**Hand-over note: four-wheel remote control chassis**

I visited a hire firm that rents out garden and farm machines. Its customers carry soil, feed and tools across yards and lawns. It wants a powered four-wheel chassis, driven by radio, on which it can mount its own decks and bins. Every unit gets a new driver each day. It will hit kerbs, stand in rain and be rinsed with a garden hose. The firm's mechanic has hand tools and buys wear parts from ordinary dealers.

What they need:
- Payload 100 kg, on a flat deck of 800 × 600 mm laid straight on the frame.
- 8 km/h on the level. It must climb a 10 degree slope fully loaded, and park on it.
- 48 V, to suit their chargers, with 1,000 W of traction. 10 km on a charge over firm, level ground.
- Turn round between kerbs 5 m apart without tearing turf.
- Pass a 1.2 m gate. At most 1.6 m long for the trailer and 550 mm high for the storage racks.
- 120 mm of ground clearance. No more than 90 kg, so that two people can manage it on a ramp.
- If radio or power fails, it stops by itself. Anyone standing near can stop it with the deck loaded. A dead unit can be pushed by hand.
- Their tag bracket needs two 8 mm holes, 26 mm apart, one above the other, at one end of the front.

We expect to sell 100 a year. It is a middle-priced product: the firm compares the price with a year's hire income, but a unit off the road costs it more than a dearer part.

The maker is a small welding and machining shop. At this volume there is no money for moulds or dies, and its tumbling drum takes nothing longer than 300 mm.

## Design

Left and right are as seen from the front. Lengths are in mm.

**What a day's hire puts on it**

1. *Loads.* I allow 80 kg for the chassis, so 180 kg loaded, or about 440 N a wheel. On rough ground one wheel may carry its whole axle's share, 880 N. On 10 degrees the weight pulls back with 307 N and rolling at 2.5 % adds 43 N. At a tyre radius of 0.21 m that asks 350 × 0.21 = 73.5 N m at the wheels. The chassis comes out at about 88 kg, 8 over this allowance, so the loads in this text are really 4 % higher, and the slope asks 77 N m.

2. *A ladder frame on rigid axles.* A front beam pivoted in the middle would keep all four wheels down. But it supports the deck on a triangle, and halfway along the wheelbase that cuts the base from 485 to 243 on either side. It also adds a pivot to wear. I weld the beam to the rails, so a wheel sometimes goes light; the braking miss below comes from that.

3. *Rails.* They are 50 × 50 × 2 galvanised S235 tube, 470 apart. With 500 N in the middle of the 725 wheelbase, each bends with 91 N m; 91,000 / 5,660 mm³ = 16 MPa. The crossbars are 1,040 long, almost the width over the tyres, so the tyres don't meet a wall head-on. The tag holes are at the right end of the front one. The rack plate stands 24 in front of that crossbar, where it would take the first blow from a wall and its edge would cut a shin. A round bumper tube, 30 × 2, therefore stands 11 before it, on two arms under the crossbar. With the drive's peak of 140 N m against a wall it takes 140 / 0.21 = 667 N; 667 × 190 / 4 on 1,155 mm³ is 27 MPa.

4. *Wheels.* Any scooter dealer has 3.00-10 tyres, 420 across. The gearcase reaches 76.5 below the axle, so a tyre under 393 would lose the 120 clearance. Four M10 studs let the mechanic change a wheel with one spanner.

**Turning without scuffing**

5. *Steered front wheels.* Skid steering has fewer joints, but it drags every tyre sideways: 0.7 × 1,766 N × 0.36 m = 445 N m of yaw. That needs 96 N m at the wheels of each side, more than the whole drive gives continuously, and it tears turf. The track arms aim at the middle of the rear axle. Full lock is 31 degrees inside and 22 outside.

6. *Knuckles.* The knuckles turn on hardened 16 mm kingpins in 42CrMo4, with bought flanged bronze bushes. An 880 N wheel sliding sideways loads them with about 190 N m. Over bushes 51 apart, plus half the side force, that is 4.1 kN, or 16 MPa on 16 × 16. The hubs run on sealed 6204 bearings.

7. *A rack, moved by a closed-loop stepper.* The front wheels roll round their kingpins, so the motor mainly twists the contact patches: ⅔ × 0.8 × 440 N × 0.035 m ≈ 8 N m each. At the worse lock the right wheel turns 2.45 times as fast as the left, so the left knuckle needs 3.45 × 8 ≈ 28 N m. The stepper's rated 4.25 N m could not do that directly on a kingpin. On a pinion of 9 mm radius it gives 472 N, and at that lock's 108 mm lever 51 N m. The 121 of rack travel takes 2.9 s.

8. *The motor stands upright.* Its shaft passes behind the crossbar and drives the pinion through an Oldham coupling, which takes up the weld error between motor plate and rack plate. Lying down, it would need a right-angle gear to drive this upright pinion. Upright, it makes the chassis 462 high.

**One motor for two rear wheels**

9. *Differential axle.* Hub motors would save the axle, but each would have to give 37 N m continuously without reduction. A solid axle would scuff turf. One 1,000 W motor of 4 N m at 2,400 rpm drives through 20:80 and 14:70 teeth, 20:1 in all. At 96 % that is 4 × 20 × 0.96 = 77 N m and 120 rpm, or 9.5 km/h.

10. *Gears and shafts.* The worst torque comes from the motor's brake: 10 × 20 = 200 N m, or 3.8 kN at the final gear's 52.5 mm radius. The spur gears that we make are therefore case-hardened 16MnCr5, 16 wide in mesh at the final stage. Each half shaft carries 100 N m; its 15 mm waist sees 16 × 100 / (π × 0.015³) = 151 MPa, moderate for 42CrMo4 at 30 HRC.

**Stopping with nobody in charge**

11. *Two kinds of brake.* The spring-applied brake on the motor closes when power or radio fails. Its 200 N m is three times the 64 N m that the slope asks. But it works through an open differential, so it holds only twice what the lighter tyre grips. A ratchet hand lever therefore pulls a 130 mm drum brake at each rear wheel. A latching lever frees the motor's brake for pushing.

12. *Stop buttons.* One stands on a panel behind the rear crossbar, outside the deck. It is out of reach from the front, so a second one stands on the front crossbar in its own sealed box; its two wires run in the stepper driver's supply cable. Both buttons and the key are in series, and each of them cuts the supply of the contactor's coil and of the brake, whatever the processor does.

**Weather and wiring**

13. *Electrics low in the frame.* A slim 48 V, 10 Ah pack and the control box lie in a tray on the right rail. The stepper driver is behind the front crossbar. The control, driver and switch boxes have foam gaskets and sealed glands or sockets. No electric cable crosses a moving joint; only the two hand brake wires end on moving levers.

**Making 100 a year**

- Frame, beam, posts and bumper: sawn tube, welded. Crossbars, rails, tray and hold-down are too long for the drum, so their edges are broken by hand.
- Plates, forks, tray and shelves: laser-cut, some bent.
- Rims, rack housing and gearcase: sand-cast A356, which needs only patterns, with draft and machined seats. Hubs and drums: sand-cast ductile iron.
- Shafts, pins and gears: turned, milled or hobbed; gears, rack and kingpins are hardened, then ground on their seats or running faces.
- Axle housings: flange faces and bearing seats are cut after welding, because the weld moves them.
- Boxes: sintered PA12, without a mould.
- Bought: tyres, motors, brakes, bevel gears, ball joints, bearings, seals and electrical units.

**Assembly and service**

1. Weld the frame with bumper, beam and forks; ream the lower kingpin holes in line with the upper ones.
2. Fit knuckles, hubs and cross rod.
3. Build the rack and its drag link on the bench, bolt it up, join the link to the left knuckle, then add coupling and stepper.
4. Close the gearcase round its gears. Add motor, axle tubes, half shafts, brakes and drums, and bolt the axle to its pads.
5. Mount the wheels and set the toe by turning the cross rod.
6. Fit the rest of the electrics, the battery last.

Once its brake is unscrewed, the traction motor clears the rail and comes off without opening the case.

**Check against the brief**

The model that follows still lacks five changes called for below, the spring on the drum brakes, the sealed junction box and plugs, lower gears, axle fillets and a wider bumper gap, and all hold up its release.

- Payload: only yield is shown, for 880 N on one sliding wheel. The half shaft's keyway sees 880 N × 24 mm + 620 N × 210 mm = 151 N m on 540 mm³, or 280 MPa of about 700; the front spindle, in softer S355, sees 167 N m on 785 mm³, or 213 MPa of 345. Kerb blows and the notches at keyway and bearing shoulders come on top: add fillets to the shoulders and work out the fatigue. Welds and fatigue are to be tested.
- Deck: room for it is met, with about 900 of rail clear for its 800 and the turned tyres almost 60 outside its 600. The rails have no holes for it, so it must be clamped on. A longer deck must clear the junction box, 15 above the rails, the steering motor and the front stop button.
- Speed: met, 9.5 km/h against 8; rolling asks 10 of the 77 N m.
- Climbing: to be tested. The drive gives 77 N m continuously against 77 at the estimated 88 kg, but the 90 kg limit would ask 78, and soft ground more. So the first gears must change; 18:82 teeth give 87 N m and 8.3 km/h.
- Parking on the slope: the motor's brake holds 200 N m against 67 while both rear tyres grip. That takes 320 / 908 = 0.35 of grip, more with the nose down; work out whether wet grass gives it or the front needs brakes. The hand brake is to be tested.
- 48 V and 1,000 W: met, with a 48 V pack and 4 N m × 251 rad/s = 1,005 W. Ask the firm whether its chargers suit a lithium pack.
- 10 km: to be tested. Rolling takes 44 N × 10 km = 122 Wh of the pack's 480, before losses and steering.
- Turning: met, under 4.6 m of the 5 between kerbs and 2 × √(2.14² + 1.03²) = 4.8 m at the crossbar's ends.
- Turf: to be tested. At full lock the outer wheel steers about 2 degrees too far.
- Gate: met with the wheels straight, 1,052 of 1,200. At full lock the tyres span about 1,195, which leaves no room to steer hard in the gate.
- Length 1,443 of 1,600 with the bumper, height 462 of 550, clearance 133 against 120, so the tyres may sink 13: met.
- Mass: estimated at 88 kg without the changes, which leaves 2 kg for them; weigh the first one with them.
- Stop on failure: missed on a slope if one rear tyre is light, as nobody is there to pull the hand lever. A spring, held off electrically, must pull both drum brakes when power or radio fails or a stop button is pressed; its force and a hand release for pushing have to be worked out. Stopping distance to be tested.
- Stop buttons: one in reach at each end, outside the deck. From the left side the nearer one is 690 in: try that reach, or add a third. On a slope they share the miss above.
- Pushing by hand: provided as drawn; once the spring pulls the drum brakes, it needs that spring's release as well.
- Tag holes: met, two of 8, 26 apart, one above the other.
- Hose: missed at the junction box and the inline plugs, which aren't sealed; to be tested at both motors, the motor's brake, both stop buttons, the sleeve where the front one's wires leave the supply cable, the key switch and the traction controller. Box and plugs must give way to sealed ones (IP65), and a bigger box must still clear the deck.
- Dealers' parts and hand tools: dealers have the tyres, bearings, seals and ball joints. The drums and rear wheel bearings are pressed on, so new brake shoes, rear bearings and axle seals need a puller, which must be supplied if the mechanic has none.
- Price: not costed; needed before release.

Other weak spots: there are no springs. Loaded and at full speed, the bumper meets a wall with ½ × 188 × 2.64² = 655 J. Its two arms yield at about 2 × 235 × 1,125 / 50 = 10.6 kN, so the 11 before the rack plate take up only 116 J, a loaded blow at 4 km/h. A faster one bends the bumper on to the plate, so it must stand 62 before that, on arms that keep up this force as they bend, to take up all 655 J; what the steering gear then suffers is to be tested. Only motor current holds the steering angle. The stepper driver is shut in a nylon box, so its temperature must be measured.

design.py (build123d, millimetres) builds the pieces and their assembly, and ends with product, the parts list, where each made piece names the folder of its shop programs. Its other words: bodies: what moves as one, the first standing still; joins: how the copies of a body hold; joints: a tree, each at 0 in the pose drawn; loops: pins that close a linkage; couples: gears, screws, belts and cables; rolls: how it runs on the floor; cables: drawn only; order: each copy with the way it comes from, and how far; show: about six seconds of the product at work; along: threaded on before the wire is fixed; slings: cloth or cord fast to two bodies; carries: the load of its use; yearly: how many are made in a year; spec: the ratings, loads, sizes and flows of such a product; drives: what moves each axis; tools: tool points with their payload. Part 1 of 5:

FILE: design.py
import math

from build123d import *


# ---------------------------------------------------------------- layout
TYRE_R, WHEEL_X = 210, 485
FRONT_Y, WHEELBASE = 305, 725
REAR_Y = FRONT_Y + WHEELBASE
FRAME_L, FRAME_W, FRAME_TOP, RAIL_X = 1300, 1040, 313, 235
TUBE, TUBE_WALL, TUBE_R = 50, 2, 4
FRAME_Z, FRAME_BOTTOM, RAIL_L = FRAME_TOP - TUBE / 2, FRAME_TOP - TUBE, FRAME_L - 2 * TUBE
RAIL_INSIDE, REAR_BAR_Y = RAIL_X - TUBE / 2, FRAME_L - TUBE
BAR_HOLE_X, BAR_HOLE_PITCH, BAR_HOLE_D = 357, 26, 8
DRAFT, LEAD_IN = 1.5, 0.6
EDGE_BREAK = 0.3  # on cut edges that a hand meets


def hole(at, along, d, depth, **more):
    """A drilled hole; more: tap, tap_depth, pitch, ream, countersink, angle (180: flat bottom)."""
    return {"at": list(at), "along": list(along), "d": d, "depth": depth, **more}


def broken(d):
    """The countersink that breaks the mouth of a hole."""
    return {"countersink": d + 2 * EDGE_BREAK}


def ring_of(count, pcd, first=0):
    return [(pcd / 2 * math.cos(a), pcd / 2 * math.sin(a)) for a in (math.radians(first + 360 * k / count) for k in range(count))]


def square_of(x, y):
    return [(i * x / 2, j * y / 2) for j in (-1, 1) for i in (-1, 1)]


LEFT, RIGHT, FORE, AFT, DOWN, UP = (-1, 0, 0), (1, 0, 0), (0, -1, 0), (0, 1, 0), (0, 0, -1), (0, 0, 1)

# ---------------------------------------------------------------- standard parts
BEARINGS = {"6204": (20, 47, 14, 28.6), "6005": (25, 47, 12, 32), "6002": (15, 32, 9, 20.4), "6201": (12, 32, 10, 18.4)}  # bore, outside, width, inner ring
HEXAGONS = {4: (7, 2.8), 6: (10, 4), 8: (13, 5.3), 10: (16, 6.4), 12: (18, 7.5)}  # across flats, head height
CAP_HEADS = {4: (7, 3), 5: (8.5, 4), 6: (10, 5), 8: (13, 6)}  # diameter, key
LOCK_NUTS = {4: (3.2, 5), 6: (5.2, 7), 8: (6.8, 9.2)}  # hexagon, whole height
CASTLE_NUTS = {10: (16, 8, 12, 2.5), 12: (18, 7, 12, 3.2), 16: (24, 10, 16, 4)}  # across flats, hexagon, whole height, split pin
TAPPING_HEADS = {2.9: (5.5, 2.4), 4.2: (8, 3.5)}
KEYWAYS = {5: (3, 2.3), 6: (3.5, 2.8)}  # DIN 6885: depth in the shaft, in the hub
SEAL_W, BEARING_GRIP = 7, 0.01  # a pressed inner ring sits on k5
FLANGE_NUT = (15, 10, 21.8)  # DIN 6923 M10: across flats, height, flange


def pin_height(size):
    """Of the split pin over a castle nut's face."""
    return CASTLE_NUTS[size][1] + CASTLE_NUTS[size][3] / 2 + 0.2


# ---------------------------------------------------------------- wheels (z outward from the wheel's middle plane)
BEAD_R, FLANGE_R, WELL_R, RIM_HALF, RIM_EDGE = 126.6, 140.6, 116, 27.5, 36.5  # tubeless rim MT 2.15 x 10, ISO 4249-3
HUMP_R, BEAD_W, BEAD_TAPER, FLANGE_ROUND, FLANGE_BREAK = 126.25, 10.5, 5, 5, 0.5
BEAD_TOE_R = BEAD_R - BEAD_W * math.tan(math.radians(BEAD_TAPER))
RIM_TYRE_SIDE = [  # well, hump, bead seat, heel and flange, with their radii
    (WELL_R, 7, 3), (HUMP_R, 12, 2.5), (HUMP_R, 15, 2.5), (BEAD_TOE_R, RIM_HALF - BEAD_W, 2.5), (BEAD_R, RIM_HALF, 2.5), (FLANGE_R, RIM_HALF, FLANGE_ROUND), (FLANGE_R, RIM_EDGE)]
RIM_HUB_SIDE = [(135.5, RIM_EDGE), (121.5, 31, 3), (120.8, 19, 3), (111, 10.5, 3)]
RIM_THROAT_R, SPOKE_BACK, SPOKE_FRONT = 110, -2, 9
SPOKES, SPOKE_W, WINDOW_IN, WINDOW_OUT, WINDOW_R = 5, 44, 68, 108, 9
FLUTE_W, FLUTE_L, FLUTE_DEPTH = 30, 34, 3
MOUNT_Z, RIM_FACE_Z, RIM_PAD_R, RIM_BORE = -4, 10, 64, 58
RIM_PILOT = [(RIM_BORE / 2 + 1, MOUNT_Z), (RIM_BORE / 2, MOUNT_Z + 1), (RIM_BORE / 2, RIM_FACE_Z)]
STUDS = ring_of(4, 100, 45)  # four M10 on a 100 circle
VALVE_ANGLE, VALVE_D, VALVE_NECK, VALVE_SEAT_D, VALVE_WALL, VALVE_PAD = 180, 8.5, 9.5, 15, 4, (8, 22, 8)  # for a snap-in valve 8.3
VALVE_SEAT_R, VALVE_SEAT_Z, VALVE_TILT, VALVE_SUNK = 113.5, 4, 25, 8  # it leans outward, so that an air chuck passes over the wheel's centre
VALVE = Pos(-VALVE_SEAT_R, 0, VALVE_SEAT_Z) * Rot(0, 90 - VALVE_TILT, 0)
VALVE_WAY = (math.cos(math.radians(VALVE_TILT)), 0, math.sin(math.radians(VALVE_TILT)))
RIM_HOLES = [hole((x, y, RIM_FACE_Z), DOWN, 10.5, 18) for x, y in STUDS]
VALVE_SEAT = [hole((VALVE * Pos(0, 0, -VALVE_SUNK)).position, VALVE_WAY, VALVE_SEAT_D, VALVE_SUNK, angle=180)]
VALVE_HOLE = [hole(VALVE.position, VALVE_WAY, VALVE_D, VALVE_WALL + 3)]
TYRE_HALF, TYRE_WIDEST_R, TREAD_HALF, TYRE_SHOULDER_R, CROWN_HALF = 41, 170, 38, 192, 2
TYRE_WALL, BEAD_GRIP = 8, 0.5
BEAD_FOOT = [(BEAD_TOE_R - BEAD_GRIP, RIM_HALF - BEAD_W), (BEAD_R - BEAD_GRIP - 0.2, RIM_HALF - 2.5), (BEAD_R + 2, RIM_HALF)]
GROOVES, GROOVE_W, GROOVE_DEPTH, GROOVE_TILT = 24, 4.8, 4.5, 27
GROOVE_ARC, GROOVE_DIMPLES, DIMPLE = [(-13, 35), (-6, 4), (27, -1)], [(5, -13), (4, -25)], (8, 3)
SIDEWALL_RIDGES, RIDGE_R = [(187, 39), (149, 34.5)], 1.3  # under the tread's shoulder, and the fitting line over the rim
WHEEL_TURN = (52, 15)
CAP_GROOVE, CAP_FINGERS = (59, 2.5, 2), 8  # diameter, from, width
CAP_PROFILE = [(27.6, 1.5), (28.7, 1.5), (29.35, 3.9), (29.35, 4.4), (28.9, 4.4), (28.9, RIM_FACE_Z), (31, RIM_FACE_Z), (31, 12), (29, 13), (28, 31), (25, 35), (20, 35), (19, 38), (0, 39), (0, 37), (18, 36), (19, 33), (24, 33), (26, 30), (27.6, 11)]

# ---------------------------------------------------------------- front axle
KINGPIN_X, BEAM_Z, BEAM_H, BEAM_WALL = 415, 212, 40, 3
FORK_T, FORK_H, FORK_W, FORK_REACH, FORK_EYE_R, FORK_BEND = 8, 84, 56, 34, 20, 10
BEAM_L = 2 * (KINGPIN_X - FORK_REACH - FORK_T)
POST_H = FRAME_BOTTOM - BEAM_Z - BEAM_H / 2
KINGPIN_D, BUSH_OD, BUSH_L, BUSH_FLANGE, BUSH_FLANGE_D = 16, 22, 16, 3, 28
KINGPIN_SHIM, KNUCKLE_FLOAT = (22, 0.5), 0.1  # each shim is picked from 0.1 to 1 to leave this float in the fork as it was bent
BLOCK, BLOCK_H = 36, FORK_H - 2 * (FORK_T + BUSH_FLANGE + KINGPIN_SHIM[1]) - KNUCKLE_FLOAT
SPIGOT_D, SPIGOT_L, SPINDLE_DROP = 20, 4, BEAM_Z - TYRE_R
FORK_HOLES = [hole((0, 0, -FORK_H / 2), UP, 12.2, FORK_H + 7), hole((0, 0, -FORK_H / 2), UP, 15.7, FORK_T + 8, ream=KINGPIN_D, countersink=17.2)]
BLOCK_HOLES = [hole((0, 0, -BLOCK_H / 2), UP, 21.7, BLOCK_H / 2, countersink=23.2), hole((0, 0, BLOCK_H / 2), DOWN, 21.7, BLOCK_H + 9, ream=BUSH_OD, countersink=23.2)]
KINGPIN_HEAD, KINGPIN_AF, KINGPIN_GAP, KINGPIN_WASHER = 8, 24, 1, 2.5  # the nut clamps the upper lug on the shank's shoulder, and the head stands clear
KINGPIN_SHANK, KINGPIN_L = KINGPIN_GAP + FORK_H - FORK_T, KINGPIN_GAP + FORK_H + 16
KINGPIN_JOURNAL, KINGPIN_THREAD, KINGPIN_CORNERS = KINGPIN_D - 0.04, (12, 1.75), 28
KINGPIN_PROFILE = [
    (0, -KINGPIN_HEAD), (KINGPIN_CORNERS / 2, -KINGPIN_HEAD), (KINGPIN_CORNERS / 2, 0), (KINGPIN_JOURNAL / 2, 0), (KINGPIN_JOURNAL / 2, KINGPIN_SHANK, 0.3),
    (KINGPIN_THREAD[0] / 2, KINGPIN_SHANK), (KINGPIN_THREAD[0] / 2, KINGPIN_L, 1.2), (0, KINGPIN_L)]
KINGPIN_PIN_Z = KINGPIN_GAP + FORK_H + KINGPIN_WASHER + pin_height(12)
KINGPIN_HOLES = [hole((6, 0, KINGPIN_PIN_Z), LEFT, 3.2, 14)]
BLOCK_FACE_Z = KINGPIN_X + BLOCK / 2 - WHEEL_X
HUB_IN, HUB_OUT, HUB_FLANGE_Z, HUB_FLANGE_R, HUB_BODY_R, SPACER_L = -42, 1, -14, 62, 31, 15
WHEEL_BEARING_W = BEARINGS["6204"][2]
AXLE_NUT_Z, STUB_END = HUB_OUT + 3, 24
AXLE_PIN_Z = AXLE_NUT_Z + pin_height(16)
STUB_D, STUB_THREAD, STUB_SHOULDER = BEARINGS["6204"][0], (16, 1.5), HUB_OUT - 0.5  # 6204 seat and M16 x 1.5
STUB = [(STUB_D / 2, STUB_SHOULDER, LEAD_IN), (STUB_THREAD[0] / 2, STUB_SHOULDER), (STUB_THREAD[0] / 2, STUB_END, 1.2), (0, STUB_END)]
STUB_HOLES = [hole((8, 0, AXLE_PIN_Z), LEFT, 4, 19)]
SPINDLE_PROFILE = [(0, BLOCK_FACE_Z - SPIGOT_L + 0.5), (9.95, BLOCK_FACE_Z - SPIGOT_L + 0.5, 0.6), (9.95, BLOCK_FACE_Z), (13.5, BLOCK_FACE_Z), (13.5, HUB_IN, 0.5), (STUB_D / 2, HUB_IN), *STUB]
PILOT = [(RIM_BORE / 2 - 0.05, MOUNT_Z), (RIM_BORE / 2 - 0.05, HUB_OUT, 1)]
HUB_OUTSIDE = [(HUB_BODY_R, HUB_IN, 1), (HUB_BODY_R, HUB_FLANGE_Z - 2), (HUB_BODY_R + 2, HUB_FLANGE_Z), (HUB_FLANGE_R, HUB_FLANGE_Z, 1), (HUB_FLANGE_R, MOUNT_Z, 1), *PILOT]
HUB_SEAT_R, HUB_WAIST_R = 23.49, 20.5  # 47 N7 for the 6204s
HUB_BORE = [(HUB_SEAT_R, HUB_IN, LEAD_IN), (HUB_SEAT_R, HUB_IN + WHEEL_BEARING_W), (HUB_WAIST_R, HUB_IN + WHEEL_BEARING_W), (HUB_WAIST_R, HUB_OUT - WHEEL_BEARING_W), (HUB_SEAT_R, HUB_OUT - WHEEL_BEARING_W), (HUB_SEAT_R, HUB_OUT, LEAD_IN)]
STUD_L, KNURL_D, KNURL_L = 35, 12.04, 9  # the 12.3 knurl is drawn at its mean diameter
STUD_HOLES = [hole((x, y, MOUNT_Z), DOWN, 11.8, 15, ream=12) for x, y in STUDS]
COLLAR_R, COLLAR_W = HUB_WAIST_R - 0.5, 3  # centres the spacer in the hub until the spindle is in
SPACER_PROFILE = [(10.1, 0, 0.8), (13.5, 0, 0.4), *[(r, (SPACER_L + way * COLLAR_W) / 2) for r, way in ((13.5, -1), (COLLAR_R, -1), (COLLAR_R, 1), (13.5, 1))], (13.5, SPACER_L, 0.4), (10.1, SPACER_L, 0.8)]
ARM_T, ARM_W, ARM_EYE_R, ARM_HOLE = 10, 24, 15, 10.2
TRACK_ARM_EYE, TRACK_ARM_KNEE, CROSS_ROD_Z = (-60, 104), 56, 196  # aimed at the middle of the rear axle
DRAG_ARM_EYE, DRAG_BALL_Z = (-6, 140), 167
INNER_LOCK, OUTER_LOCK = 31, 22
BALL_R, STUD_SEAT, STUD_END, ROD_END_GAP, ROD_END_L = 9, 17, 41, 34, 58
ROD_D, ROD_BORE, ROD_THREAD = 18, 10, 30
COARSE, FINE = 1.75, 1.25  # M12 at the cross rod's two ends: one turn of the rod changes its length by 0.5 and the toe by 2
CROSS_ROD_L = 2 * (KINGPIN_X + TRACK_ARM_EYE[0] - ROD_END_GAP)
DRAG_LINK_L, INNER_STUD_SHANK, INNER_STUD_L = 173, 105, 135


def rod_hole(z, way, pitch=COARSE):
    return hole((0, 0, z), way, round(12 - pitch, 1), ROD_THREAD + 6, tap=12, tap_depth=ROD_THREAD, pitch=pitch)


DRAG_LINK_HOLES = [rod_hole(0, UP), rod_hole(DRAG_LINK_L, DOWN)]  # the inner joint's stud turns in it to set straight ahead
CROSS_ROD_HOLES = [rod_hole(0, UP), rod_hole(CROSS_ROD_L, DOWN, FINE), hole((ROD_D / 2, 0, CROSS_ROD_L / 2), LEFT, 5, ROD_D + 3)]  # with a hole for a tommy bar


# ---------------------------------------------------------------- steering gear (x along the rack, z on the pinion's axis)
# Packed with grease. The housing floats 1 on its bolts, which are tightened once it is lined up with the motor;
# the Oldham coupling takes up what the welds leave (3 degrees, 2.5 across).
STEER_X, STEER_Y, RACK_Z, RACK_SKEW = 62, 86, 181, 12
PEDESTAL, PEDESTAL_L, PEDESTAL_Y = 25, 94, 18
MOTOR_PLATE_T, MOTOR_PLATE_REAR = 6, 46
STEPPER_Z = FRAME_TOP + PEDESTAL + MOTOR_PLATE_T
STEPPER, STEPPER_L, STEPPER_FLANGE, STEPPER_PILOT, STEPPER_SHAFT, STEPPER_RELIEF = 86, 118, 10, 73, 37, 15
STEPPER_BELLS, STEPPER_STACK, STEPPER_LEADS = (20, 16), 85, (-11, 11)  # front and rear end bell, and the laminations between them
STEPPER_BOLTS = square_of(69.6, 69.6)  # NEMA 34 face
MOTOR_PLATE_HOLES = [hole((x, y, MOTOR_PLATE_T), DOWN, 5, 11, tap=6, tap_depth=8.5) for x, y in STEPPER_BOLTS]
BRACKET_L, BRACKET_W, BRACKET_H, BRACKET_X, BRACKET_Y = 124, 40, 60, 80, 12
RACK_PLATE, RACK_PLATE_AT, PLATE_T, TOWER_HOLE = (180, 150), (70, 51), 3, 46
RACK_PLATE_Z = FRAME_BOTTOM - BRACKET_H - PLATE_T
GUSSET = 34
BUMPER_D, BUMPER_L, BUMPER_AT, BUMPER_ARM_T = 30, 190, (-50, RACK_PLATE_Z + PLATE_T / 2), 5  # before the rack plate's edge
BUMPER_HOLES = [hole((BUMPER_D / 2, 0, BUMPER_L / 2), LEFT, 5, 5)]  # vent, underneath
RACK_MODULE, STEER_TEETH, STEER_SHIFT, BACKLASH = 1.5, 12, 0.35, 0.12
RACK_D, RACK_PITCH_LINE = 19.96, 5
STEER_PITCH_R = RACK_MODULE * STEER_TEETH / 2
RACK_Y = -(RACK_PITCH_LINE + STEER_PITCH_R + STEER_SHIFT * RACK_MODULE)
RACK_OUT, RACK_IN = 74, 47  # travel to either lock
RACK_START, RACK_END, RACK_FLAT, RACK_GAPS = -138, 95, -66, range(-12, 20)  # the teeth run on past the stop of arm on fork
RACK_PROFILE = [(0, RACK_START), (RACK_D / 2, RACK_START, 0.8), (RACK_D / 2, RACK_END, 1), (0, RACK_END)]
RACK_HOLES = [hole((0, 0, RACK_START), UP, 10.2, 26, tap=12, tap_depth=19)]
SOCKET_L, SOCKET_D = 16, 28
HOUSING_R, HOUSING_START, HOUSING_END, CUFF_R, CUFF_L = 18, -88, 160, 15, 12
TOWER_R, TOWER_TOP, TOWER_BOTTOM, TOE_R, TOE_BOTTOM = 22, 34, -17, 14, -36
FEET, FOOT_R, FOOT_TOP, FOOT_SEAT = [(64, 28), (-45, 18), (-44, -42)], 11, RACK_PLATE_Z - RACK_Z, 1.6
YOKE_FACE, YOKE_D, YOKE_BOLT_X, YOKE_BOSS_R, YOKE_EAR_R, YOKE_COVER_T = RACK_Y - 30, 22, 20, 16, 8, 6
YOKE_L, YOKE_SADDLE, YOKE_POCKET_D, YOKE_POCKET = 29.7, 5, 13, 12  # from the rack's axis
YOKE_PROFILE = [(0, YOKE_SADDLE), (YOKE_D / 2 - 0.05, YOKE_SADDLE), (YOKE_D / 2 - 0.05, YOKE_L, 0.5), (0, YOKE_L)]
YOKE_SPRING = dict(wire=1.8, outer=12, active_coils=3, free_length=15, fitted_length=YOKE_POCKET + 0.3)
YOKE_COVER_HOLES = [hole((0, 0, YOKE_COVER_T), DOWN, 5, 11, tap=6, tap_depth=8.5)]
SENSOR_BOSS_R, SENSOR_BOSS_Y, SENSOR_TIP_Y, SENSOR_L = 11, 12, -6, 45  # centre switch
CHAMBER_D, CHAMBER_FLOOR, PINION_SEAT, PINION_TOE = 25, -14, 14, -27
PINION_CLIP_Z, PINION_STEP, PINION_TOP, TOE_BUSH = PINION_SEAT + BEARINGS["6002"][2], 38, 115, (12, 14, 12)
RACK_BUSH, RACK_PLAY, BUSH_SEAT_L, RACK_WAY_D = (20, 23, 20), 0.1, 24, 21
STEER_TIP_R = STEER_PITCH_R + (1 + STEER_SHIFT) * RACK_MODULE
STEER_FACE = (-12, PINION_SEAT)
STEER_SHAFT_D = 14
TOE_JOURNAL, PINION_JOURNAL, PINION_STEM = TOE_BUSH[0] - 0.03, BEARINGS["6002"][0], STEER_SHAFT_D - 0.02
PINION_PROFILE = [
    (0, PINION_TOE), (TOE_JOURNAL / 2, PINION_TOE, 0.8), (TOE_JOURNAL / 2, STEER_FACE[0]), (STEER_TIP_R, STEER_FACE[0], 1), (STEER_TIP_R, PINION_SEAT, 1),
    (PINION_JOURNAL / 2, PINION_SEAT), (PINION_JOURNAL / 2, PINION_STEP), (PINION_STEM / 2, PINION_STEP + 2), (PINION_STEM / 2, PINION_TOP, 0.8), (0, PINION_TOP)]
PINION_GROOVE = (14.3, PINION_CLIP_Z, 1.1)  # DIN 471 15 x 1: diameter, from, width
TOWER_GROOVE = (33.7, PINION_CLIP_Z, 1.3)  # DIN 472 32 x 1.2
PINION_KEY, STEPPER_KEY = (5, 20, PINION_TOP - 12), (5, 20, STEPPER_SHAFT - 12)  # width, length, middle
COUPLING_D, COUPLING_HUB, COUPLING_DISC, TENON = 38, 15, 10, (10, 4)
COUPLING_Z = (PINION_TOP + STEPPER_Z - STEPPER_SHAFT - RACK_Z) / 2
TOE_HOLE = [hole((0, 0, CHAMBER_FLOOR), DOWN, 13.7, CHAMBER_FLOOR - PINION_TOE + 2, ream=TOE_BUSH[1])]
FOOT_HOLES = [hole((x, y, FOOT_TOP), DOWN, 9, FOOT_TOP + 1) for x, y in FEET]
FOOT_SEATS = [hole((x, y, -1), UP, 17, FOOT_SEAT + 1, angle=180) for x, y in FEET]
YOKE_HOLES = [hole((way * YOKE_BOLT_X, YOKE_FACE, 0), AFT, 5, 15.5, tap=6, tap_depth=12) for way in (-1, 1)]
HOUSING_HOLES = [
    hole((HOUSING_START - 1, RACK_Y, 0), RIGHT, RACK_WAY_D, 130), hole((HOUSING_END + 1, RACK_Y, 0), LEFT, RACK_WAY_D, 135),
    hole((HOUSING_START - 1, RACK_Y, 0), RIGHT, 22.8, BUSH_SEAT_L, ream=RACK_BUSH[1]),
    hole((RACK_END, SENSOR_BOSS_Y + 1, 0), FORE, 11, 26, tap=12, tap_depth=22, pitch=1)]
BELLOWS_FOLDS, BELLOWS_PITCH, BELLOWS_FIRST, BELLOWS_CREST, BELLOWS_ROOT, BELLOWS_L, BELLOWS_WALL = 10, 14, 22, 30, 21, 180, 2
BELLOWS_VENT = [hole((0, BELLOWS_CREST + 1, BELLOWS_FIRST), FORE, 1.5, 6)]  # underneath: a single bellows has no mate to trade air with
END_CAP_X = HOUSING_END - 16
END_CAP_PROFILE = [(HOUSING_R, 0), (20, 0), (20, 15), (17, 19), (21, 25), (20, 30), (11, 46), (0, 46), (0, 44), (9.5, 44), (18, 29.5), (18.5, 25.5), (14.5, 19), (HOUSING_R, 16.5)]

# ---------------------------------------------------------------- rear axle (z along the axle, x toward the motor)
# 0.15 l of gear oil goes in at the breather; its level stays under the seals. The castings' small fillets aren't drawn
CASE_TILT = 13
FIRST_MODULE, MOTOR_TEETH, WHEEL_TEETH = 1, 20, 80
FINAL_MODULE, COUNTER_TEETH, FINAL_TEETH, FINAL_SHIFT = 1.5, 14, 70, 0.3
COUNTER_X = FINAL_MODULE * (COUNTER_TEETH + FINAL_TEETH) / 2
MOTOR_X = COUNTER_X + FIRST_MODULE * (MOTOR_TEETH + WHEEL_TEETH) / 2
FINAL_FACE, COUNTER_FACE, WHEEL_FACE, MOTOR_PINION_FACE = (-6, 10), (-7, 12), (12, 24), (11, 25)
COUNTER_SEATS = {"left": 9, "right": 27}  # where each 6201 begins
CARRIER_SEAT, CARRIER_END, CASE_END, AXLE_SEAL_Z = 60, 72, 83, 73  # 6005 and lip seal
ROOM_R, ROOM_END_R, CASE_WALL, BOSS_R = 56, 41, 5, 45
GASKET_T, GASKET_SET = 0.5, 0.4  # free and squeezed
END_FLOAT = {"left": 0.3, "right": 0}  # behind the bearings, for the scatter of gasket and halves
CASE_H, ROOM_H = {"left": 26, "right": 42}, {"left": 21, "right": 36}
BOWL_R, BOWL_H, COUNTER_BOSS_R = 53, 63, 21
LUG_OUT, LUG_R, LUG_H, LUG_SEAT = 12, 8.5, 22, 20.4
JOINT_RIM, JOINT_RIM_H, RIB_W = 3, 5, 7
FLANK = math.degrees(math.acos((ROOM_R - ROOM_END_R) / MOTOR_X))
SCREW_LUGS = [(0, 130), (0, 195), (0, 256), (56, -FLANK), (MOTOR_X, -72), (MOTOR_X, -12), (MOTOR_X, 56), (72, FLANK), (10, FLANK)]  # place along the case, and direction
DOWEL_LUGS = [(0, 226), (MOTOR_X, 12)]
DOWEL_DEPTH, DOWEL_SLOT = 9, (6, 5.02)  # the first dowel locates the left half; the second clocks it, in a slot that points at the first
PORT_X, PORT_Y, PORT_Z, PORT_R = {"left": 50, "right": 28}, 63, 13, 9  # breather above, drain below
MOTOR_FACE, MOTOR_PAD_R, MOTOR_PILOT, MOTOR_PILOT_L = 44, 36, 50, 5
MOTOR_EARS, MOTOR_PCD, MOTOR_EAR_R, PILLAR_R, PILLAR_L = 3, 134, 8, 10, 24  # the motor comes off from outside
MOTOR_BOLTS = ring_of(MOTOR_EARS, MOTOR_PCD)
MOTOR_RING, MOTOR_RING_SEAT = (MOTOR_PILOT, 2), (55.2, 1.5)  # O-ring 50 x 2, squeezed by a quarter
FLANGE_BOLTS = ring_of(5, 73, 180)
MOTOR_R, MOTOR_BELL, MOTOR_RIBBED, MOTOR_L, MOTOR_RIBS = 58, 6, 62, 84, 36
BELL_LUG_PCD, BELL_LUG_R, BELL_LUG_L = 110, 7, 14
MOTOR_JOURNAL, MOTOR_NECK, MOTOR_TAIL = 25, 17, 24.5  # the pinion is cut on the motor's shaft
BRAKE_R, BRAKE_L, BRAKE_BORE, BRAKE_KEY = 51.5, 49.8, 31, (5, 14, MOTOR_L + 16)
BRAKE_BOLTS = ring_of(3, 90, 30 - CASE_TILT)  # all three lie lower than the rail, where a driver reaches them
RELEASE_L, RELEASE_W, RELEASE_T, RELEASE_AT, RELEASE_SWING, PEG_R, PEG_CIRCLE = 165, 14, 4, -4 - CASE_TILT, 20, 3, 42  # pressed down, it holds the brake off
BEVEL_MODULE, SIDE_TEETH, SPIDER_TEETH, SIDE_FRONT, SIDE_BACK, SIDE_HUB, SIDE_HUB_D = 3, 14, 10, 11, 19, 27, 26
CUP_R, CUP_BORE_R, CUP_END, REGISTER_Z, CARRIER_BORE, CROSS_PIN_D = 37, 27, -54, -9, 20.5, 10
THRUST_WASHER, SIDE_FLOAT, HUB_POCKET = (37, 1), 0.1, 7.5  # behind each side gear
SPIDER_BACK, THRUST_PAD_D, THRUST_PAD_T = 24, 20, 2.95  # flat under the spider gear and curved to the cup's bore: 4 MPa at peak torque
DIFF_Z = REGISTER_Z - THRUST_WASHER[1] - SIDE_FLOAT - SIDE_BACK
CUP_FLOOR = 2 * DIFF_Z - REGISTER_Z
CARRIER_BOLTS, LOCK_PIN_X, LOCK_PIN_L, KNOCK_OUT_D = ring_of(8, 64, 22.5), 32, 30, 3
FINAL_TIP_R = FINAL_MODULE * (FINAL_TEETH / 2 + 1 - FINAL_SHIFT)
COUNTER_TIP_R = FINAL_MODULE * (COUNTER_TEETH / 2 + 1 + FINAL_SHIFT)
REGISTER_D = 2 * CUP_BORE_R - 0.04
CARRIER_JOURNAL, COUNTER_JOURNAL = BEARINGS["6005"][0] + BEARING_GRIP, BEARINGS["6201"][0] + BEARING_GRIP
FINAL_OUTSIDE = [(REGISTER_D / 2, REGISTER_Z, 0.5), (REGISTER_D / 2, FINAL_FACE[0]), (FINAL_TIP_R, FINAL_FACE[0], 0.5), (FINAL_TIP_R, FINAL_FACE[1], 0.5), (18, FINAL_FACE[1]), (15.5, FINAL_FACE[1] + 2.5), (15.5, CARRIER_SEAT, 0.3), (CARRIER_JOURNAL / 2, CARRIER_SEAT), (CARRIER_JOURNAL / 2, CARRIER_END, 0.6)]
FINAL_BORE = [(SIDE_HUB_D / 2, REGISTER_Z, 0.5), (SIDE_HUB_D / 2, REGISTER_Z + HUB_POCKET), (CARRIER_BORE / 2, REGISTER_Z + HUB_POCKET), (CARRIER_BORE / 2, CARRIER_END)]
FINAL_HOLES = [hole((x, y, FINAL_FACE[1]), DOWN, 5.5, 19, countersink=11.3) for x, y in CARRIER_BOLTS]
CUP_OUTSIDE = [(CARRIER_JOURNAL / 2, -CARRIER_END, 0.6), (CARRIER_JOURNAL / 2, -CARRIER_SEAT), (15.5, -CARRIER_SEAT), (21.5, CUP_END), (CUP_R, CUP_END, 2), (CUP_R, FINAL_FACE[0], 0.5)]
CUP_BORE = [(CARRIER_BORE / 2, -CARRIER_END), (CARRIER_BORE / 2, CUP_FLOOR - HUB_POCKET), (SIDE_HUB_D / 2, CUP_FLOOR - HUB_POCKET), (SIDE_HUB_D / 2, CUP_FLOOR, 0.5), (CUP_BORE_R, CUP_FLOOR), (CUP_BORE_R, FINAL_FACE[0], 0.5)]
CUP_HOLES = [
    hole((CUP_R, 0, DIFF_Z), LEFT, 9.8, 2 * CUP_R + 5, ream=CROSS_PIN_D), hole((0, CUP_R, DIFF_Z), FORE, 16, 2 * CUP_R + 6),
    hole((LOCK_PIN_X, 0, FINAL_FACE[0]), DOWN, 3.8, LOCK_PIN_L + 3, ream=4),
    hole((LOCK_PIN_X, 0, CUP_END), UP, KNOCK_OUT_D, FINAL_FACE[0] - LOCK_PIN_L - CUP_END),  # a punch drives the lock pin out through it
    *[hole((x, y, FINAL_FACE[0]), DOWN, 4.2, 16, tap=5, tap_depth=12) for x, y in CARRIER_BOLTS]]
CROSS_PIN_JOURNAL, CROSS_PIN_L = CROSS_PIN_D - 0.02, 72
CROSS_PIN_PROFILE = [(0, -CROSS_PIN_L / 2), (CROSS_PIN_JOURNAL / 2, -CROSS_PIN_L / 2, 0.5), (CROSS_PIN_JOURNAL / 2, CROSS_PIN_L / 2, 0.5), (0, CROSS_PIN_L / 2)]
CROSS_PIN_HOLES = [hole((5, 0, LOCK_PIN_X), LEFT, 4.2, 13)]
WHEEL_BORE = 17
WHEEL_SEAT = WHEEL_BORE + 0.04  # pressed, and keyed
COUNTER_ENDS = (-COUNTER_SEATS["left"] - BEARINGS["6201"][2], COUNTER_SEATS["right"] + BEARINGS["6201"][2])
COUNTER_PROFILE = [(0, COUNTER_ENDS[0]), (COUNTER_JOURNAL / 2, COUNTER_ENDS[0], 0.6), (COUNTER_JOURNAL / 2, -COUNTER_SEATS["left"]), (8.5, -COUNTER_SEATS["left"]), (8.5, COUNTER_FACE[0]), (COUNTER_TIP_R, COUNTER_FACE[0], 0.5), (COUNTER_TIP_R, COUNTER_FACE[1], 0.5), (WHEEL_SEAT / 2, COUNTER_FACE[1]), (WHEEL_SEAT / 2, COUNTER_SEATS["right"], 0.5), (COUNTER_JOURNAL / 2, COUNTER_SEATS["right"]), (COUNTER_JOURNAL / 2, COUNTER_ENDS[1], 0.6), (0, COUNTER_ENDS[1])]
COUNTER_KEY = (5, 10, 18.5)
WHEEL_TIP_R, MOTOR_TIP_R = FIRST_MODULE * (WHEEL_TEETH / 2 + 1), FIRST_MODULE * (MOTOR_TEETH / 2 + 1)
WHEEL_PROFILE = [(WHEEL_BORE / 2, WHEEL_FACE[0], 0.4), (WHEEL_TIP_R, WHEEL_FACE[0], 0.4), (WHEEL_TIP_R, WHEEL_FACE[1], 0.4), (WHEEL_BORE / 2, WHEEL_FACE[1], 0.4)]
SPLINE_TEETH, SPLINE_MODULE, SPLINE_SHIFT, SPLINE_ANGLE, SPLINE_L, SPLINE_PLAY = 18, 1, -0.2, 25, 18, 0.1  # it passes through the seal
SPLINE_BORE = 16  # of the side gear, clear of the hobbed roots
WAIST_D, WAIST_ROUND, WAIST_CONE = 15, 2.5, 30  # 151 MPa with the brake on
HALF_SHAFT_D, SEAL_LAND = 25, (AXLE_SEAL_Z - 0.5 - WHEEL_X, AXLE_SEAL_Z + 12 - WHEEL_X)  # the lip runs 3 from the land's nearer end
DRUM_HUB_BORE = 19
AXLE_JOURNAL, DRUM_JOURNAL = STUB_D + BEARING_GRIP, DRUM_HUB_BORE + 0.04  # bearing and drum are drawn on with a sleeve nut; the drum's fit carries 130 N m beside the key
SPLINE_START = {"left": -DIFF_Z + SIDE_FRONT - 2, "right": DIFF_Z + SIDE_FRONT - 2}
AXLE_TUBE_D, AXLE_TUBE_WALL, FLANGE_T, NECK_L, NECK_R = 56, 3, 8, 24, 22
PLUG_R = AXLE_TUBE_D / 2 - AXLE_TUBE_WALL - 0.1
FLANGE_PILOT = (17.48, 3)  # in the seal's bore
TUBE_FLANGE_OUTSIDE = [
    (FLANGE_PILOT[0], -FLANGE_PILOT[1], 0.5), (FLANGE_PILOT[0], 0), (BOSS_R, 0, 0.5), (BOSS_R, FLANGE_T, 1), (AXLE_TUBE_D / 2, FLANGE_T),
    (AXLE_TUBE_D / 2, NECK_L, 1), (PLUG_R, NECK_L), (PLUG_R, NECK_L + 10, 1)]
TUBE_NECK = [(NECK_R + 7, FLANGE_T), (NECK_R, FLANGE_T, 3), (NECK_R, NECK_L - 8, 3), (NECK_R + 7, NECK_L - 1)]
TUBE_FLANGE_BORE = [(14, -FLANGE_PILOT[1]), (14, NECK_L + 10)]
TUBE_FLANGE_HOLES = [hole((x, y, 0), UP, 9, FLANGE_T + 4) for x, y in FLANGE_BOLTS]
TUBE_END_Z, BACKPLATE_Z, AXLE_END_Z, BACKPLATE_T = -74, -58, -39, 3  # from the wheel's middle plane
AXLE_TUBE_L = WHEEL_X + TUBE_END_Z - CASE_END - NECK_L
AXLE_CLIP_Z = BACKPLATE_Z + WHEEL_BEARING_W
AXLE_END_OUTSIDE = [(PLUG_R, TUBE_END_Z - 8, 1), (PLUG_R, TUBE_END_Z), (AXLE_TUBE_D / 2, TUBE_END_Z), (AXLE_TUBE_D / 2, BACKPLATE_Z - 8), (BOSS_R, BACKPLATE_Z - 8, 1), (BOSS_R, BACKPLATE_Z, 0.5), (29, BACKPLATE_Z), (29, AXLE_END_Z, 1)]
AXLE_END_BORE = [(20, TUBE_END_Z - 8), (20, BACKPLATE_Z), (23.5, BACKPLATE_Z), (23.5, AXLE_END_Z, 0.6)]
AXLE_END_GROOVE = (49.5, AXLE_CLIP_Z, 1.85)  # DIN 472 47 x 1.75
BACKPLATE_BOLTS = ring_of(5, 74)[1:]
ACCESS_D = 8  # through the axle's end and the saddle's cheeks a long driver reaches the flange screws
ACCESS_HOLES = [hole((x, y, BACKPLATE_Z), DOWN, ACCESS_D, 12) for x, y in FLANGE_BOLTS]
AXLE_END_HOLES = [hole((x, y, BACKPLATE_Z), DOWN, 5, 13, tap=6, tap_depth=10.5) for x, y in BACKPLATE_BOLTS]
DRUM_BORE, DRUM_R, DRUM_MOUTH, DRUM_LAND, DRUM_BOSS_R, DRUM_BOSS_Z = 130, 71, -53, -22, 19, AXLE_CLIP_Z + SPACER_L
DRUM_WEB_Z = HUB_FLANGE_Z - 1.6
DRUM_OUTSIDE = [(DRUM_R, DRUM_MOUTH), (DRUM_R - 1.2, MOUNT_Z - 3), (DRUM_R - 4, MOUNT_Z), *PILOT]
DRUM_INSIDE = [(DRUM_BOSS_R, DRUM_BOSS_Z), (DRUM_BOSS_R + 0.5, DRUM_WEB_Z - 3), (DRUM_BOSS_R + 3.5, DRUM_WEB_Z), (60, DRUM_WEB_Z), (62.5, DRUM_WEB_Z - 2.5), (62.7, DRUM_LAND), (DRUM_BORE / 2, DRUM_LAND), (DRUM_BORE / 2, DRUM_MOUTH, 1)]
DRUM_KEY, DRUM_SEAT = (6, 25, -14.5), [(DRUM_HUB_BORE / 2, HUB_OUT), (DRUM_HUB_BORE / 2, DRUM_BOSS_Z, LEAD_IN)]
STUD_SEATS = [hole((x, y, DRUM_WEB_Z - 1), UP, 20, HUB_FLANGE_Z - DRUM_WEB_Z + 1, angle=180) for x, y in STUDS]
PAD, PAD_T, PAD_BOLTS = (96, 96), 5, square_of(76, 76)
CHEEK_W, CHEEK_FOOT, CHEEK_X, CHEEK_TOP = 64, 12, 20, FRAME_BOTTOM - 2 * PAD_T - TYRE_R
CAM_X, CAM_D, CAM_ARM, CAM_T, CAM_Z, CABLE_STOP_X = -56, 12, 50, 5, BACKPLATE_Z - 17.5, 40  # of the drum brakes
HAND_BRAKE_AT, HAND_ARM, HAND_L, HAND_SWING, HAND_FLOOR = (20, 288), 45, 235, 20, -45  # behind the rear crossbar: 55 N on its grip hold 180 kg on 10 degrees by one wheel
HAND_BOLTS, HAND_CABLES, HAND_W, BARREL_L = [(-45, 8), (22, -16)], (9, 21), 30, 16
LEVER_PLATE, LEVER_PLATE_AT, LEVER_PLATE_T = (90, 40), (-10, -3), 8
LEVER_PLATE_HOLES = [hole((x - LEVER_PLATE_AT[0], y - LEVER_PLATE_AT[1], LEVER_PLATE_T), DOWN, 5, 13, tap=6, tap_depth=10.5) for x, y in HAND_BOLTS]


def half_shaft_profile(side):
    """Spline, seal land, bar, and the stub for bearing, drum and nut"""
    start, tip = SPLINE_START[side] - WHEEL_X, SPLINE_MODULE * (SPLINE_TEETH / 2 + 1 + SPLINE_SHIFT)
    return [(0, start), (tip, start, 1), (tip, SEAL_LAND[0] - 2), (STUB_D / 2, SEAL_LAND[0] - 1), (STUB_D / 2, SEAL_LAND[1]), (HALF_SHAFT_D / 2, SEAL_LAND[1] + 5),
            (HALF_SHAFT_D / 2, BACKPLATE_Z, 0.3), (AXLE_JOURNAL / 2, BACKPLATE_Z), (AXLE_JOURNAL / 2, DRUM_BOSS_Z - 5),
            (DRUM_JOURNAL / 2, DRUM_BOSS_Z - 3), (DRUM_JOURNAL / 2, STUB_SHOULDER, LEAD_IN), *STUB[1:]]


def half_shaft_waist(side):
    """The hob runs out in it, and its cone leads the seal's lip on to the land"""
    start, slope = SPLINE_START[side] - WHEEL_X + SPLINE_L, math.tan(math.radians(WAIST_CONE))
    return [(STUB_D / 2 + 1, start), (WAIST_D / 2, start, WAIST_ROUND), (WAIST_D / 2, SEAL_LAND[0] - (STUB_D - WAIST_D) / 2 / slope, 2 * WAIST_ROUND), (STUB_D / 2 + 1, SEAL_LAND[0] + 1 / slope)]


def spline_face(side):
    start = SPLINE_START[side] - WHEEL_X
    return start, start + SPLINE_L + WAIST_ROUND


def on_case(place, out):
    """The point that lies so far outside the gearcase's room."""
    x, angle = place
    r = ROOM_R + (ROOM_END_R - ROOM_R) * x / MOTOR_X + out
    return x + r * math.cos(math.radians(angle)), r * math.sin(math.radians(angle))


CASE_SCREWS, CASE_DOWELS = [on_case(p, LUG_OUT) for p in SCREW_LUGS], [on_case(p, LUG_OUT) for p in DOWEL_LUGS]
HAND = {"left": -1, "right": 1}
SPLIT_Z = {"left": GASKET_SET, "right": 0}
CASE_BORE = {side: [(0, 50), (23.5, 50), (23.5, CARRIER_END + more), (20.5, CARRIER_END + more), (20.5, AXLE_SEAL_Z), (17.5, AXLE_SEAL_Z), (17.5, CASE_END - LEAD_IN), (17.5 + LEAD_IN, CASE_END), (0, CASE_END)]
             for side, more in END_FLOAT.items()}
COUNTER_RELIEF_D = 26  # clears the inner ring
CASE_FLANGE_HOLES = [hole((x, y, CASE_END), DOWN, 6.8, 18, tap=8, tap_depth=14.5) for x, y in FLANGE_BOLTS]
PORT_HOLES = {side: [hole((x, -PORT_Y, PORT_Z), AFT, 9, 20, tap=10, tap_depth=17, pitch=1)] for side, x in PORT_X.items()}
DOWEL_HOLES = {side: [hole((x, hand * y, 0), UP, 4.8, DOWEL_DEPTH, ream=5) for x, y in CASE_DOWELS[:1 if side == "left" else 2]] for side, hand in HAND.items()}
DOWEL_SLOT_AT = Location((CASE_DOWELS[1][0], -CASE_DOWELS[1][1]), -math.degrees(math.atan2(CASE_DOWELS[1][1] - CASE_DOWELS[0][1], CASE_DOWELS[1][0] - CASE_DOWELS[0][0])))
LUG_HOLES = {"left": [hole((x, -y, 0), UP, 6.6, LUG_H + 1) for x, y in CASE_SCREWS], "right": [hole((x, y, 0), UP, 5, LUG_H + 1, tap=6, tap_depth=18) for x, y in CASE_SCREWS]}
LUG_SEATS = [hole((x, -y, LUG_H + 1), DOWN, 11, LUG_H + 1 - LUG_SEAT, angle=180) for x, y in CASE_SCREWS]
MOTOR_HOLES = [hole((MOTOR_X + x, y, MOTOR_FACE), DOWN, 5, 15.5, tap=6, tap_depth=12) for x, y in MOTOR_BOLTS]

# ---------------------------------------------------------------- electrics
CONTROLLER, CONTROLLER_X, CONTROLLER_Z, CONTROLLER_BOLT_X = (182, 58, 56), -116, 285, 60
TERMINALS_AT, TERMINAL_PITCH, TERMINAL_BOX, TERMINAL_BOLT_X = (140, 1218, 307), 12, (64, 34, 21), 37
TERMINAL_SHELF = (96, 52)
TRAY_W, TRAY_T, TRAY_Y, TRAY_L, TRAY_Z, TRAY_LOW, TRAY_HIGH = 84, 2, 340, 612, 225, 16, 75
TRAY_X, TRAY_FLOOR = RAIL_INSIDE - TRAY_W / 2, TRAY_Z + TRAY_T
BATTERY, BATTERY_Y, CHARGE_SOCKET = (78, 300, 46), 519, (-26, 37)
PACK_LEAD_Y, PACK_PLUG, PLUG_PITCH = 60, (-58, 100, 22.5), 7.2  # the plug hangs in a bow of its leads beside the pack
STRAP_W, STRAP_FOOT, STRAP_HOLE, FOAM_T, FOAM_L = 25, 24, 6.6, 2, 40
STRAP_SPAN, STRAP_H = BATTERY[1] + FOAM_T, BATTERY[2] + FOAM_T
STRAP_BOLT_Y = STRAP_SPAN / 2 + TRAY_T + 13
BOX, BOX_Y, BOX_WALL, BOX_R, BOX_BOSS = (72, 224, 33), 840, 2.5, 5, 8.5
LID_INSET, SEAL_FREE, SEAL_SET, SEAL_LAP, PIP_D = 4.5, 3, 2, 4, 5  # a lid seats on four pips and squeezes its foam gasket by a third
BOX_BOLTS = [(18, -88), (-18, 84)]
FUSE_AT, CONTACTOR_AT, CONVERTER_AT, PRECHARGE_AT = (-17, -60), (-11, 29), (17, -19), (22, 40)  # with 26 or more before each stud, for its lug
FUSE, CONTACTOR, CONVERTER, PRECHARGE, EAR_T = (28, 36, 24), (40, 50, 26), (28, 44, 15), (14, 28, 12), 3
UNIT_SCREWS = [(x, y + way * (size[1] / 2 + 4.5)) for (x, y), size in ((FUSE_AT, FUSE), (CONTACTOR_AT, CONTACTOR), (CONVERTER_AT, CONVERTER), (PRECHARGE_AT, PRECHARGE)) for way in (-1, 1)]
PORT_D, PORT_AF, PORT_THREAD, WALL_NUT, GLAND_L, SOCKET_NOSE, PLUG_SEAT, PLUG_L = 16, 19, 9, 3.5, 22, 12, 4, 42  # glands and M12 sockets in M16 x 1.5 holes
GLAND_X, GLAND_Z, TWIN_PITCH = 15, 17.5, 4.6
TWIN_PORTS, GLAND_PORTS = [[((x, end * BOX[1] / 2, GLAND_Z), (0, end, 0)) for end in (-1, 1)] for x in (-GLAND_X, GLAND_X)]  # place and outward direction
PANEL, PANEL_X, PANEL_Z, SWITCH_HOLE, AERIAL_HOLE = (228, 78), 386, 300, 22.3, 6.4  # behind the rear crossbar, outside the deck, with the stop button's head above the frame
STOP_AT, KEY_AT, AERIAL_AT, AERIAL_H = (84, 0), (22, -11), (4, 24), 45
STOP_HEAD = [(14.8, 11), (10, 11), (10, 20), (20, 20), (20, 32), (16, 37), (0, 39)]
FRONT_STOP_X, STOP_BOX, STOP_BOX_BACK, STOP_FOOT, STOP_GLAND = 170, (72, 72, 58), 13, 42, (20, 18)  # on the front crossbar; the gland's height and length
SWITCH_BOX, RECEIVER, RECEIVER_AT, BOARD_AT = (*BOX[:2], 55), (22, 34, 12), (-20, 34), (0, -42)
SWITCH_PORTS = [((x, -BOX[1] / 2, z), FORE) for z in (15.5, 41.5) for x in (14.5, -14.5)]  # control box, parking brake, traction controller, steering
BOARD, BOARD_T, BOARD_CORNER, BOARD_HOLES = (62, 80), 1.6, 2, square_of(53, 71)
BOARD_PLUGS = {"supply": (11, -32), "brake": (-12, -32), "controller": (12, 31), "steering": (-8, 21), "receiver": (-12, 31)}
BOARD_SCREWS = [(BOARD_AT[0] + x, BOARD_AT[1] + y) for x, y in BOARD_HOLES]
DRIVER, DRIVER_AT, DRIVER_BOLT_X, DRIVER_PLUG_X = (118, 75.5, 34), (-9, -14.5), 56, 24
DRIVER_BOX, DRIVER_BOX_AT, DRIVER_PORT_Z = (156, 113, 35), (-128, 111.5, 251), 18.5
DRIVER_BOLTS = [(DRIVER_AT[0] + way * DRIVER_BOLT_X, DRIVER_AT[1]) for way in (-1, 1)]
DRIVER_PORTS = [  # centre switch, signals, supply; motor, encoder
    *[((DRIVER_BOX[0] / 2, y, DRIVER_PORT_Z), RIGHT) for y in (27, -1, -29)], *[((DRIVER_AT[0] + way * DRIVER_PLUG_X, DRIVER_BOX[1] / 2, DRIVER_PORT_Z), AFT) for way in (1, -1)]]
DRIVER_SHELF = (DRIVER_BOX[0], 118, 32)
DRIVER_SHELF_HOLES = [(x, DRIVER_BOX_AT[1] + y - TUBE, 4.5) for x, y in DRIVER_BOLTS]
CLIP_X, CLIP_Y, CLIP_Z, CLIP_REACH = (150, 100), (110, 330, REAR_Y), 283, 12  # behind the front crossbar and on the right rail
TERMINAL_SHELF_Y = REAR_BAR_Y - TERMINAL_SHELF[1] / 2
TERMINAL_SHELF_HOLES = [(x, TERMINALS_AT[1] - TERMINAL_SHELF_Y, 4.5) for x in (-TERMINAL_BOLT_X, TERMINAL_BOLT_X)]
FRONT_BAR_HOLES = [hole((BAR_HOLE_X, -TUBE / 2, way * BAR_HOLE_PITCH / 2), AFT, BAR_HOLE_D, 7, **broken(BAR_HOLE_D)) for way in (-1, 1)]

FRONT_BAR_HOLES += [hole((x, TUBE / 2, CLIP_Z + CLIP_REACH - FRAME_Z), FORE, 3.3, 5) for x in CLIP_X]
FRONT_BAR_HOLES += [hole((FRONT_STOP_X + way * STOP_FOOT, 0, TUBE / 2), DOWN, 3.3, 5) for way in (-1, 1)]
REAR_BAR_HOLES = [hole((CONTROLLER_X + way * CONTROLLER_BOLT_X, TUBE / 2, CONTROLLER_Z - FRAME_Z), FORE, d, depth, **mouth)
                  for d, depth, mouth in ((12, 7, broken(12)), (5.5, TUBE + 3, {})) for way in (-1, 1)]  # the screws' heads pass the rear wall
RAIL_VENTS = [hole((0, way * (RAIL_L / 2 - 30), -TUBE / 2), UP, 10, 7, **broken(10)) for way in (-1, 1)]
RAIL_HOLES = {"left": RAIL_VENTS, "right": RAIL_VENTS + [hole((-TUBE / 2, y - FRAME_L / 2, CLIP_Z + CLIP_REACH - FRAME_Z), RIGHT, 3.3, 5) for y in CLIP_Y]}
BEAM_HOLES = [hole((way * (BEAM_L / 2 - 40), 0, -BEAM_H / 2), UP, 10, 8) for way in (-1, 1)]  # vents
POST_HOLES = [hole((0, TUBE / 2, POST_H / 2), FORE, 5, 6)]  # vent


# ================================================================ sketches and features that many pieces share
STANDING, HANGING = (Align.CENTER, Align.CENTER, Align.MIN), (Align.CENTER, Align.CENTER, Align.MAX)


def chamfered(points):
    """The corners of a closed outline; a third number breaks that corner."""
    out = []
    for k, p in enumerate(points):
        if len(p) == 2:
            out.append(tuple(p))
            continue
        for q in (points[k - 1], points[(k + 1) % len(points)]):
            far = math.dist(p[:2], q[:2])
            out.append((p[0] + (q[0] - p[0]) * p[2] / far, p[1] + (q[1] - p[1]) * p[2] / far))
    return out


def half_section(points):
    """Radius and height, to be revolved about z."""
    with BuildSketch(Plane.XZ) as sketch:
        with BuildLine():
            Polyline(*chamfered(points), close=True)
        make_face()
    return sketch.sketch


def rounded_section(points):
    """Radius and height, to be revolved about z; a third number rounds that corner."""
    with BuildSketch(Plane.XZ) as sketch:
        with BuildLine():
            Polyline(*[p[:2] for p in points], close=True)
        make_face()
        for r, z, radius in (p for p in points if len(p) == 3):
            fillet(sketch.vertices().sort_by_distance((r, z, 0))[0], radius)
    return sketch.sketch


def band(inner, outer, low, high):
    return half_section([(inner, low), (outer, low), (outer, high), (inner, high)])


def shaft_groove(d, low, width):
    return band(d / 2, d / 2 + 6, low, low + width)


def drill(holes):
    for h in holes:
        with Locations(Plane(h["at"], z_dir=-Vector(h["along"]))):
            Cylinder(h.get("ream", h["d"]) / 2, h["depth"], align=HANGING, mode=Mode.SUBTRACT)
            if "tap" in h:
                Cylinder(h["tap"] / 2, h["tap_depth"], align=HANGING, mode=Mode.SUBTRACT)
            if "countersink" in h:
                Cone(h["d"] / 2, h["countersink"] / 2, (h["countersink"] - h["d"]) / 2, align=HANGING, mode=Mode.SUBTRACT)


def bore(places, d, low, high):
    with Locations(*[(x, y, low) for x, y in places]):
        Cylinder(d / 2, high - low, align=STANDING, mode=Mode.SUBTRACT)


def shaft_keyway(d, width, length, middle):
    """A closed keyway on the +x side of a shaft along z."""
    with BuildSketch(Plane.YZ.offset(d / 2 - KEYWAYS[width][0])) as slot:
        with Locations((0, middle)):
            SlotOverall(length, width, rotation=90)
    extrude(slot.sketch, amount=width, mode=Mode.SUBTRACT)


def hub_keyway(d, width, low, high):
    with Locations((0, 0, low)):
        Box(d / 2 + KEYWAYS[width][1], width, high - low, align=(Align.MIN, Align.CENTER, Align.MIN), mode=Mode.SUBTRACT)


def pear(r1, r2, far):
    """Two circles, at the origin and at x = far, with their common tangents."""
    c = (r1 - r2) / far
    s = math.sqrt(1 - c * c)
    with BuildSketch() as sketch:
        with BuildLine():
            ThreePointArc((r1 * c, r1 * s), (-r1, 0), (r1 * c, -r1 * s))
            Line((r1 * c, -r1 * s), (far + r2 * c, -r2 * s))
            ThreePointArc((far + r2 * c, -r2 * s), (far + r2, 0), (far + r2 * c, r2 * s))
            Line((far + r2 * c, r2 * s), (r1 * c, r1 * s))
        make_face()
    return sketch.sketch


def polar(r, a):
    return r * math.cos(a), r * math.sin(a)


def toothed(teeth, flank):
    """A wheel with a tooth on +x; flank: radius and half the tooth's angle at its root, the start of its curve, its middle and its tip."""
    edges, step = [], 2 * math.pi / teeth
    for k in range(teeth):
        rise, fall = ([polar(r, k * step + way * a) for r, a in flank] for way in (-1, 1))
        for side in (rise, fall):
            edges.append(Edge.make_three_point_arc(*side[-3:]))
            if len(side) == 4:
                edges.append(Edge.make_line(*side[:2]))
        edges.append(Edge.make_three_point_arc(rise[-1], polar(flank[-1][0], k * step), fall[-1]))
        edges.append(Edge.make_line(fall[0], polar(flank[0][0], (k + 1) * step - flank[0][1])))
    face = Face(Wire.combine(edges)[0])
    return face if face.normal_at().Z > 0 else -face


def involute(module, teeth, shift=0, angle=20, backlash=BACKLASH, over=0.1):
    """A spur gear's section, with tips that stand over the blank."""
    pitch, a = module * teeth / 2, math.radians(angle)
    base, root, tip = pitch * math.cos(a), pitch + (shift - 1.25) * module, pitch + (shift + 1) * module + over

    def half(r):
        b = math.acos(min(base / r, 1))
        return (module * (math.pi / 2 + 2 * shift * math.tan(a)) - backlash / 2) / (2 * pitch) + math.tan(a) - a - math.tan(b) + b

    start = max(base, root)
    return toothed(teeth, [(r, half(r)) for r in [root] * (root < base) + [start, (start + tip) / 2, tip]])


def cut_teeth(module, teeth, face, **more):
    with BuildSketch(Plane.XY.offset(face[0])) as gaps:
        Circle(module * (teeth / 2 + 3))
        add(involute(module, teeth, **more), mode=Mode.SUBTRACT)
    extrude(gaps.sketch, amount=face[1] - face[0], mode=Mode.SUBTRACT)


def bevel_teeth(teeth, mate):
    """The cone of a straight bevel gear's teeth, with its apex at the origin."""
    pitch, reach = math.atan2(teeth, mate), BEVEL_MODULE * math.hypot(teeth, mate) / 2
    base = math.asin(math.sin(pitch) * math.cos(math.radians(22.5)))
    root, tip = pitch - 1.05 * BEVEL_MODULE / reach, pitch + 0.8 * BEVEL_MODULE / reach

    def roll(g):
        g = max(g, base)
        return math.acos(min(math.cos(g) / math.cos(base), 1)) / math.sin(base) - math.acos(min(math.tan(base) / math.tan(g), 1))

    start = max(base, root)
    flank = [(math.tan(g), (math.pi / 2 - 0.08) / teeth + roll(pitch) - roll(g)) for g in [root] * (root < base) + [start, (start + tip) / 2, tip]]
    wire = toothed(teeth, [(30 * r, a) for r, a in flank]).outer_wire().moved(Pos(0, 0, 30))
    return Solid.make_loft([scale(wire, 0.2, about=(0, 0, 0), mode=Mode.PRIVATE).wire(), wire], ruled=True)


def box_tube(plane, w, h, wall, length, holes=()):
    with BuildPart() as tube:
        with BuildSketch(plane):
            RectangleRounded(w, h, 2 * wall)
            RectangleRounded(w - 2 * wall, h - 2 * wall, wall, mode=Mode.SUBTRACT)
        extrude(amount=length / 2, both=True)
        drill(holes)
    return tube.part


def round_tube(outer, inner, length, holes=()):
    with BuildPart() as tube:
        with BuildSketch():
            Circle(outer / 2)
            Circle(inner / 2, mode=Mode.SUBTRACT)
        extrude(amount=length)
        drill(holes)
    return tube.part


def turned(profile, holes=()):
    with BuildPart() as piece:
        revolve(half_section(profile), Axis.Z)
        drill(holes)
    return piece.part


def sheet_rim(sheet, t):
    """The edges along the cut outline of a bent sheet, on both of its sides."""
    sides = [face for face in sheet.faces() if min(edge.length for edge in face.edges()) > t + 0.01]
    edges = [edge for face in sides for edge in face.edges()]
    return [edge for edge in edges if edges.count(edge) == 1]
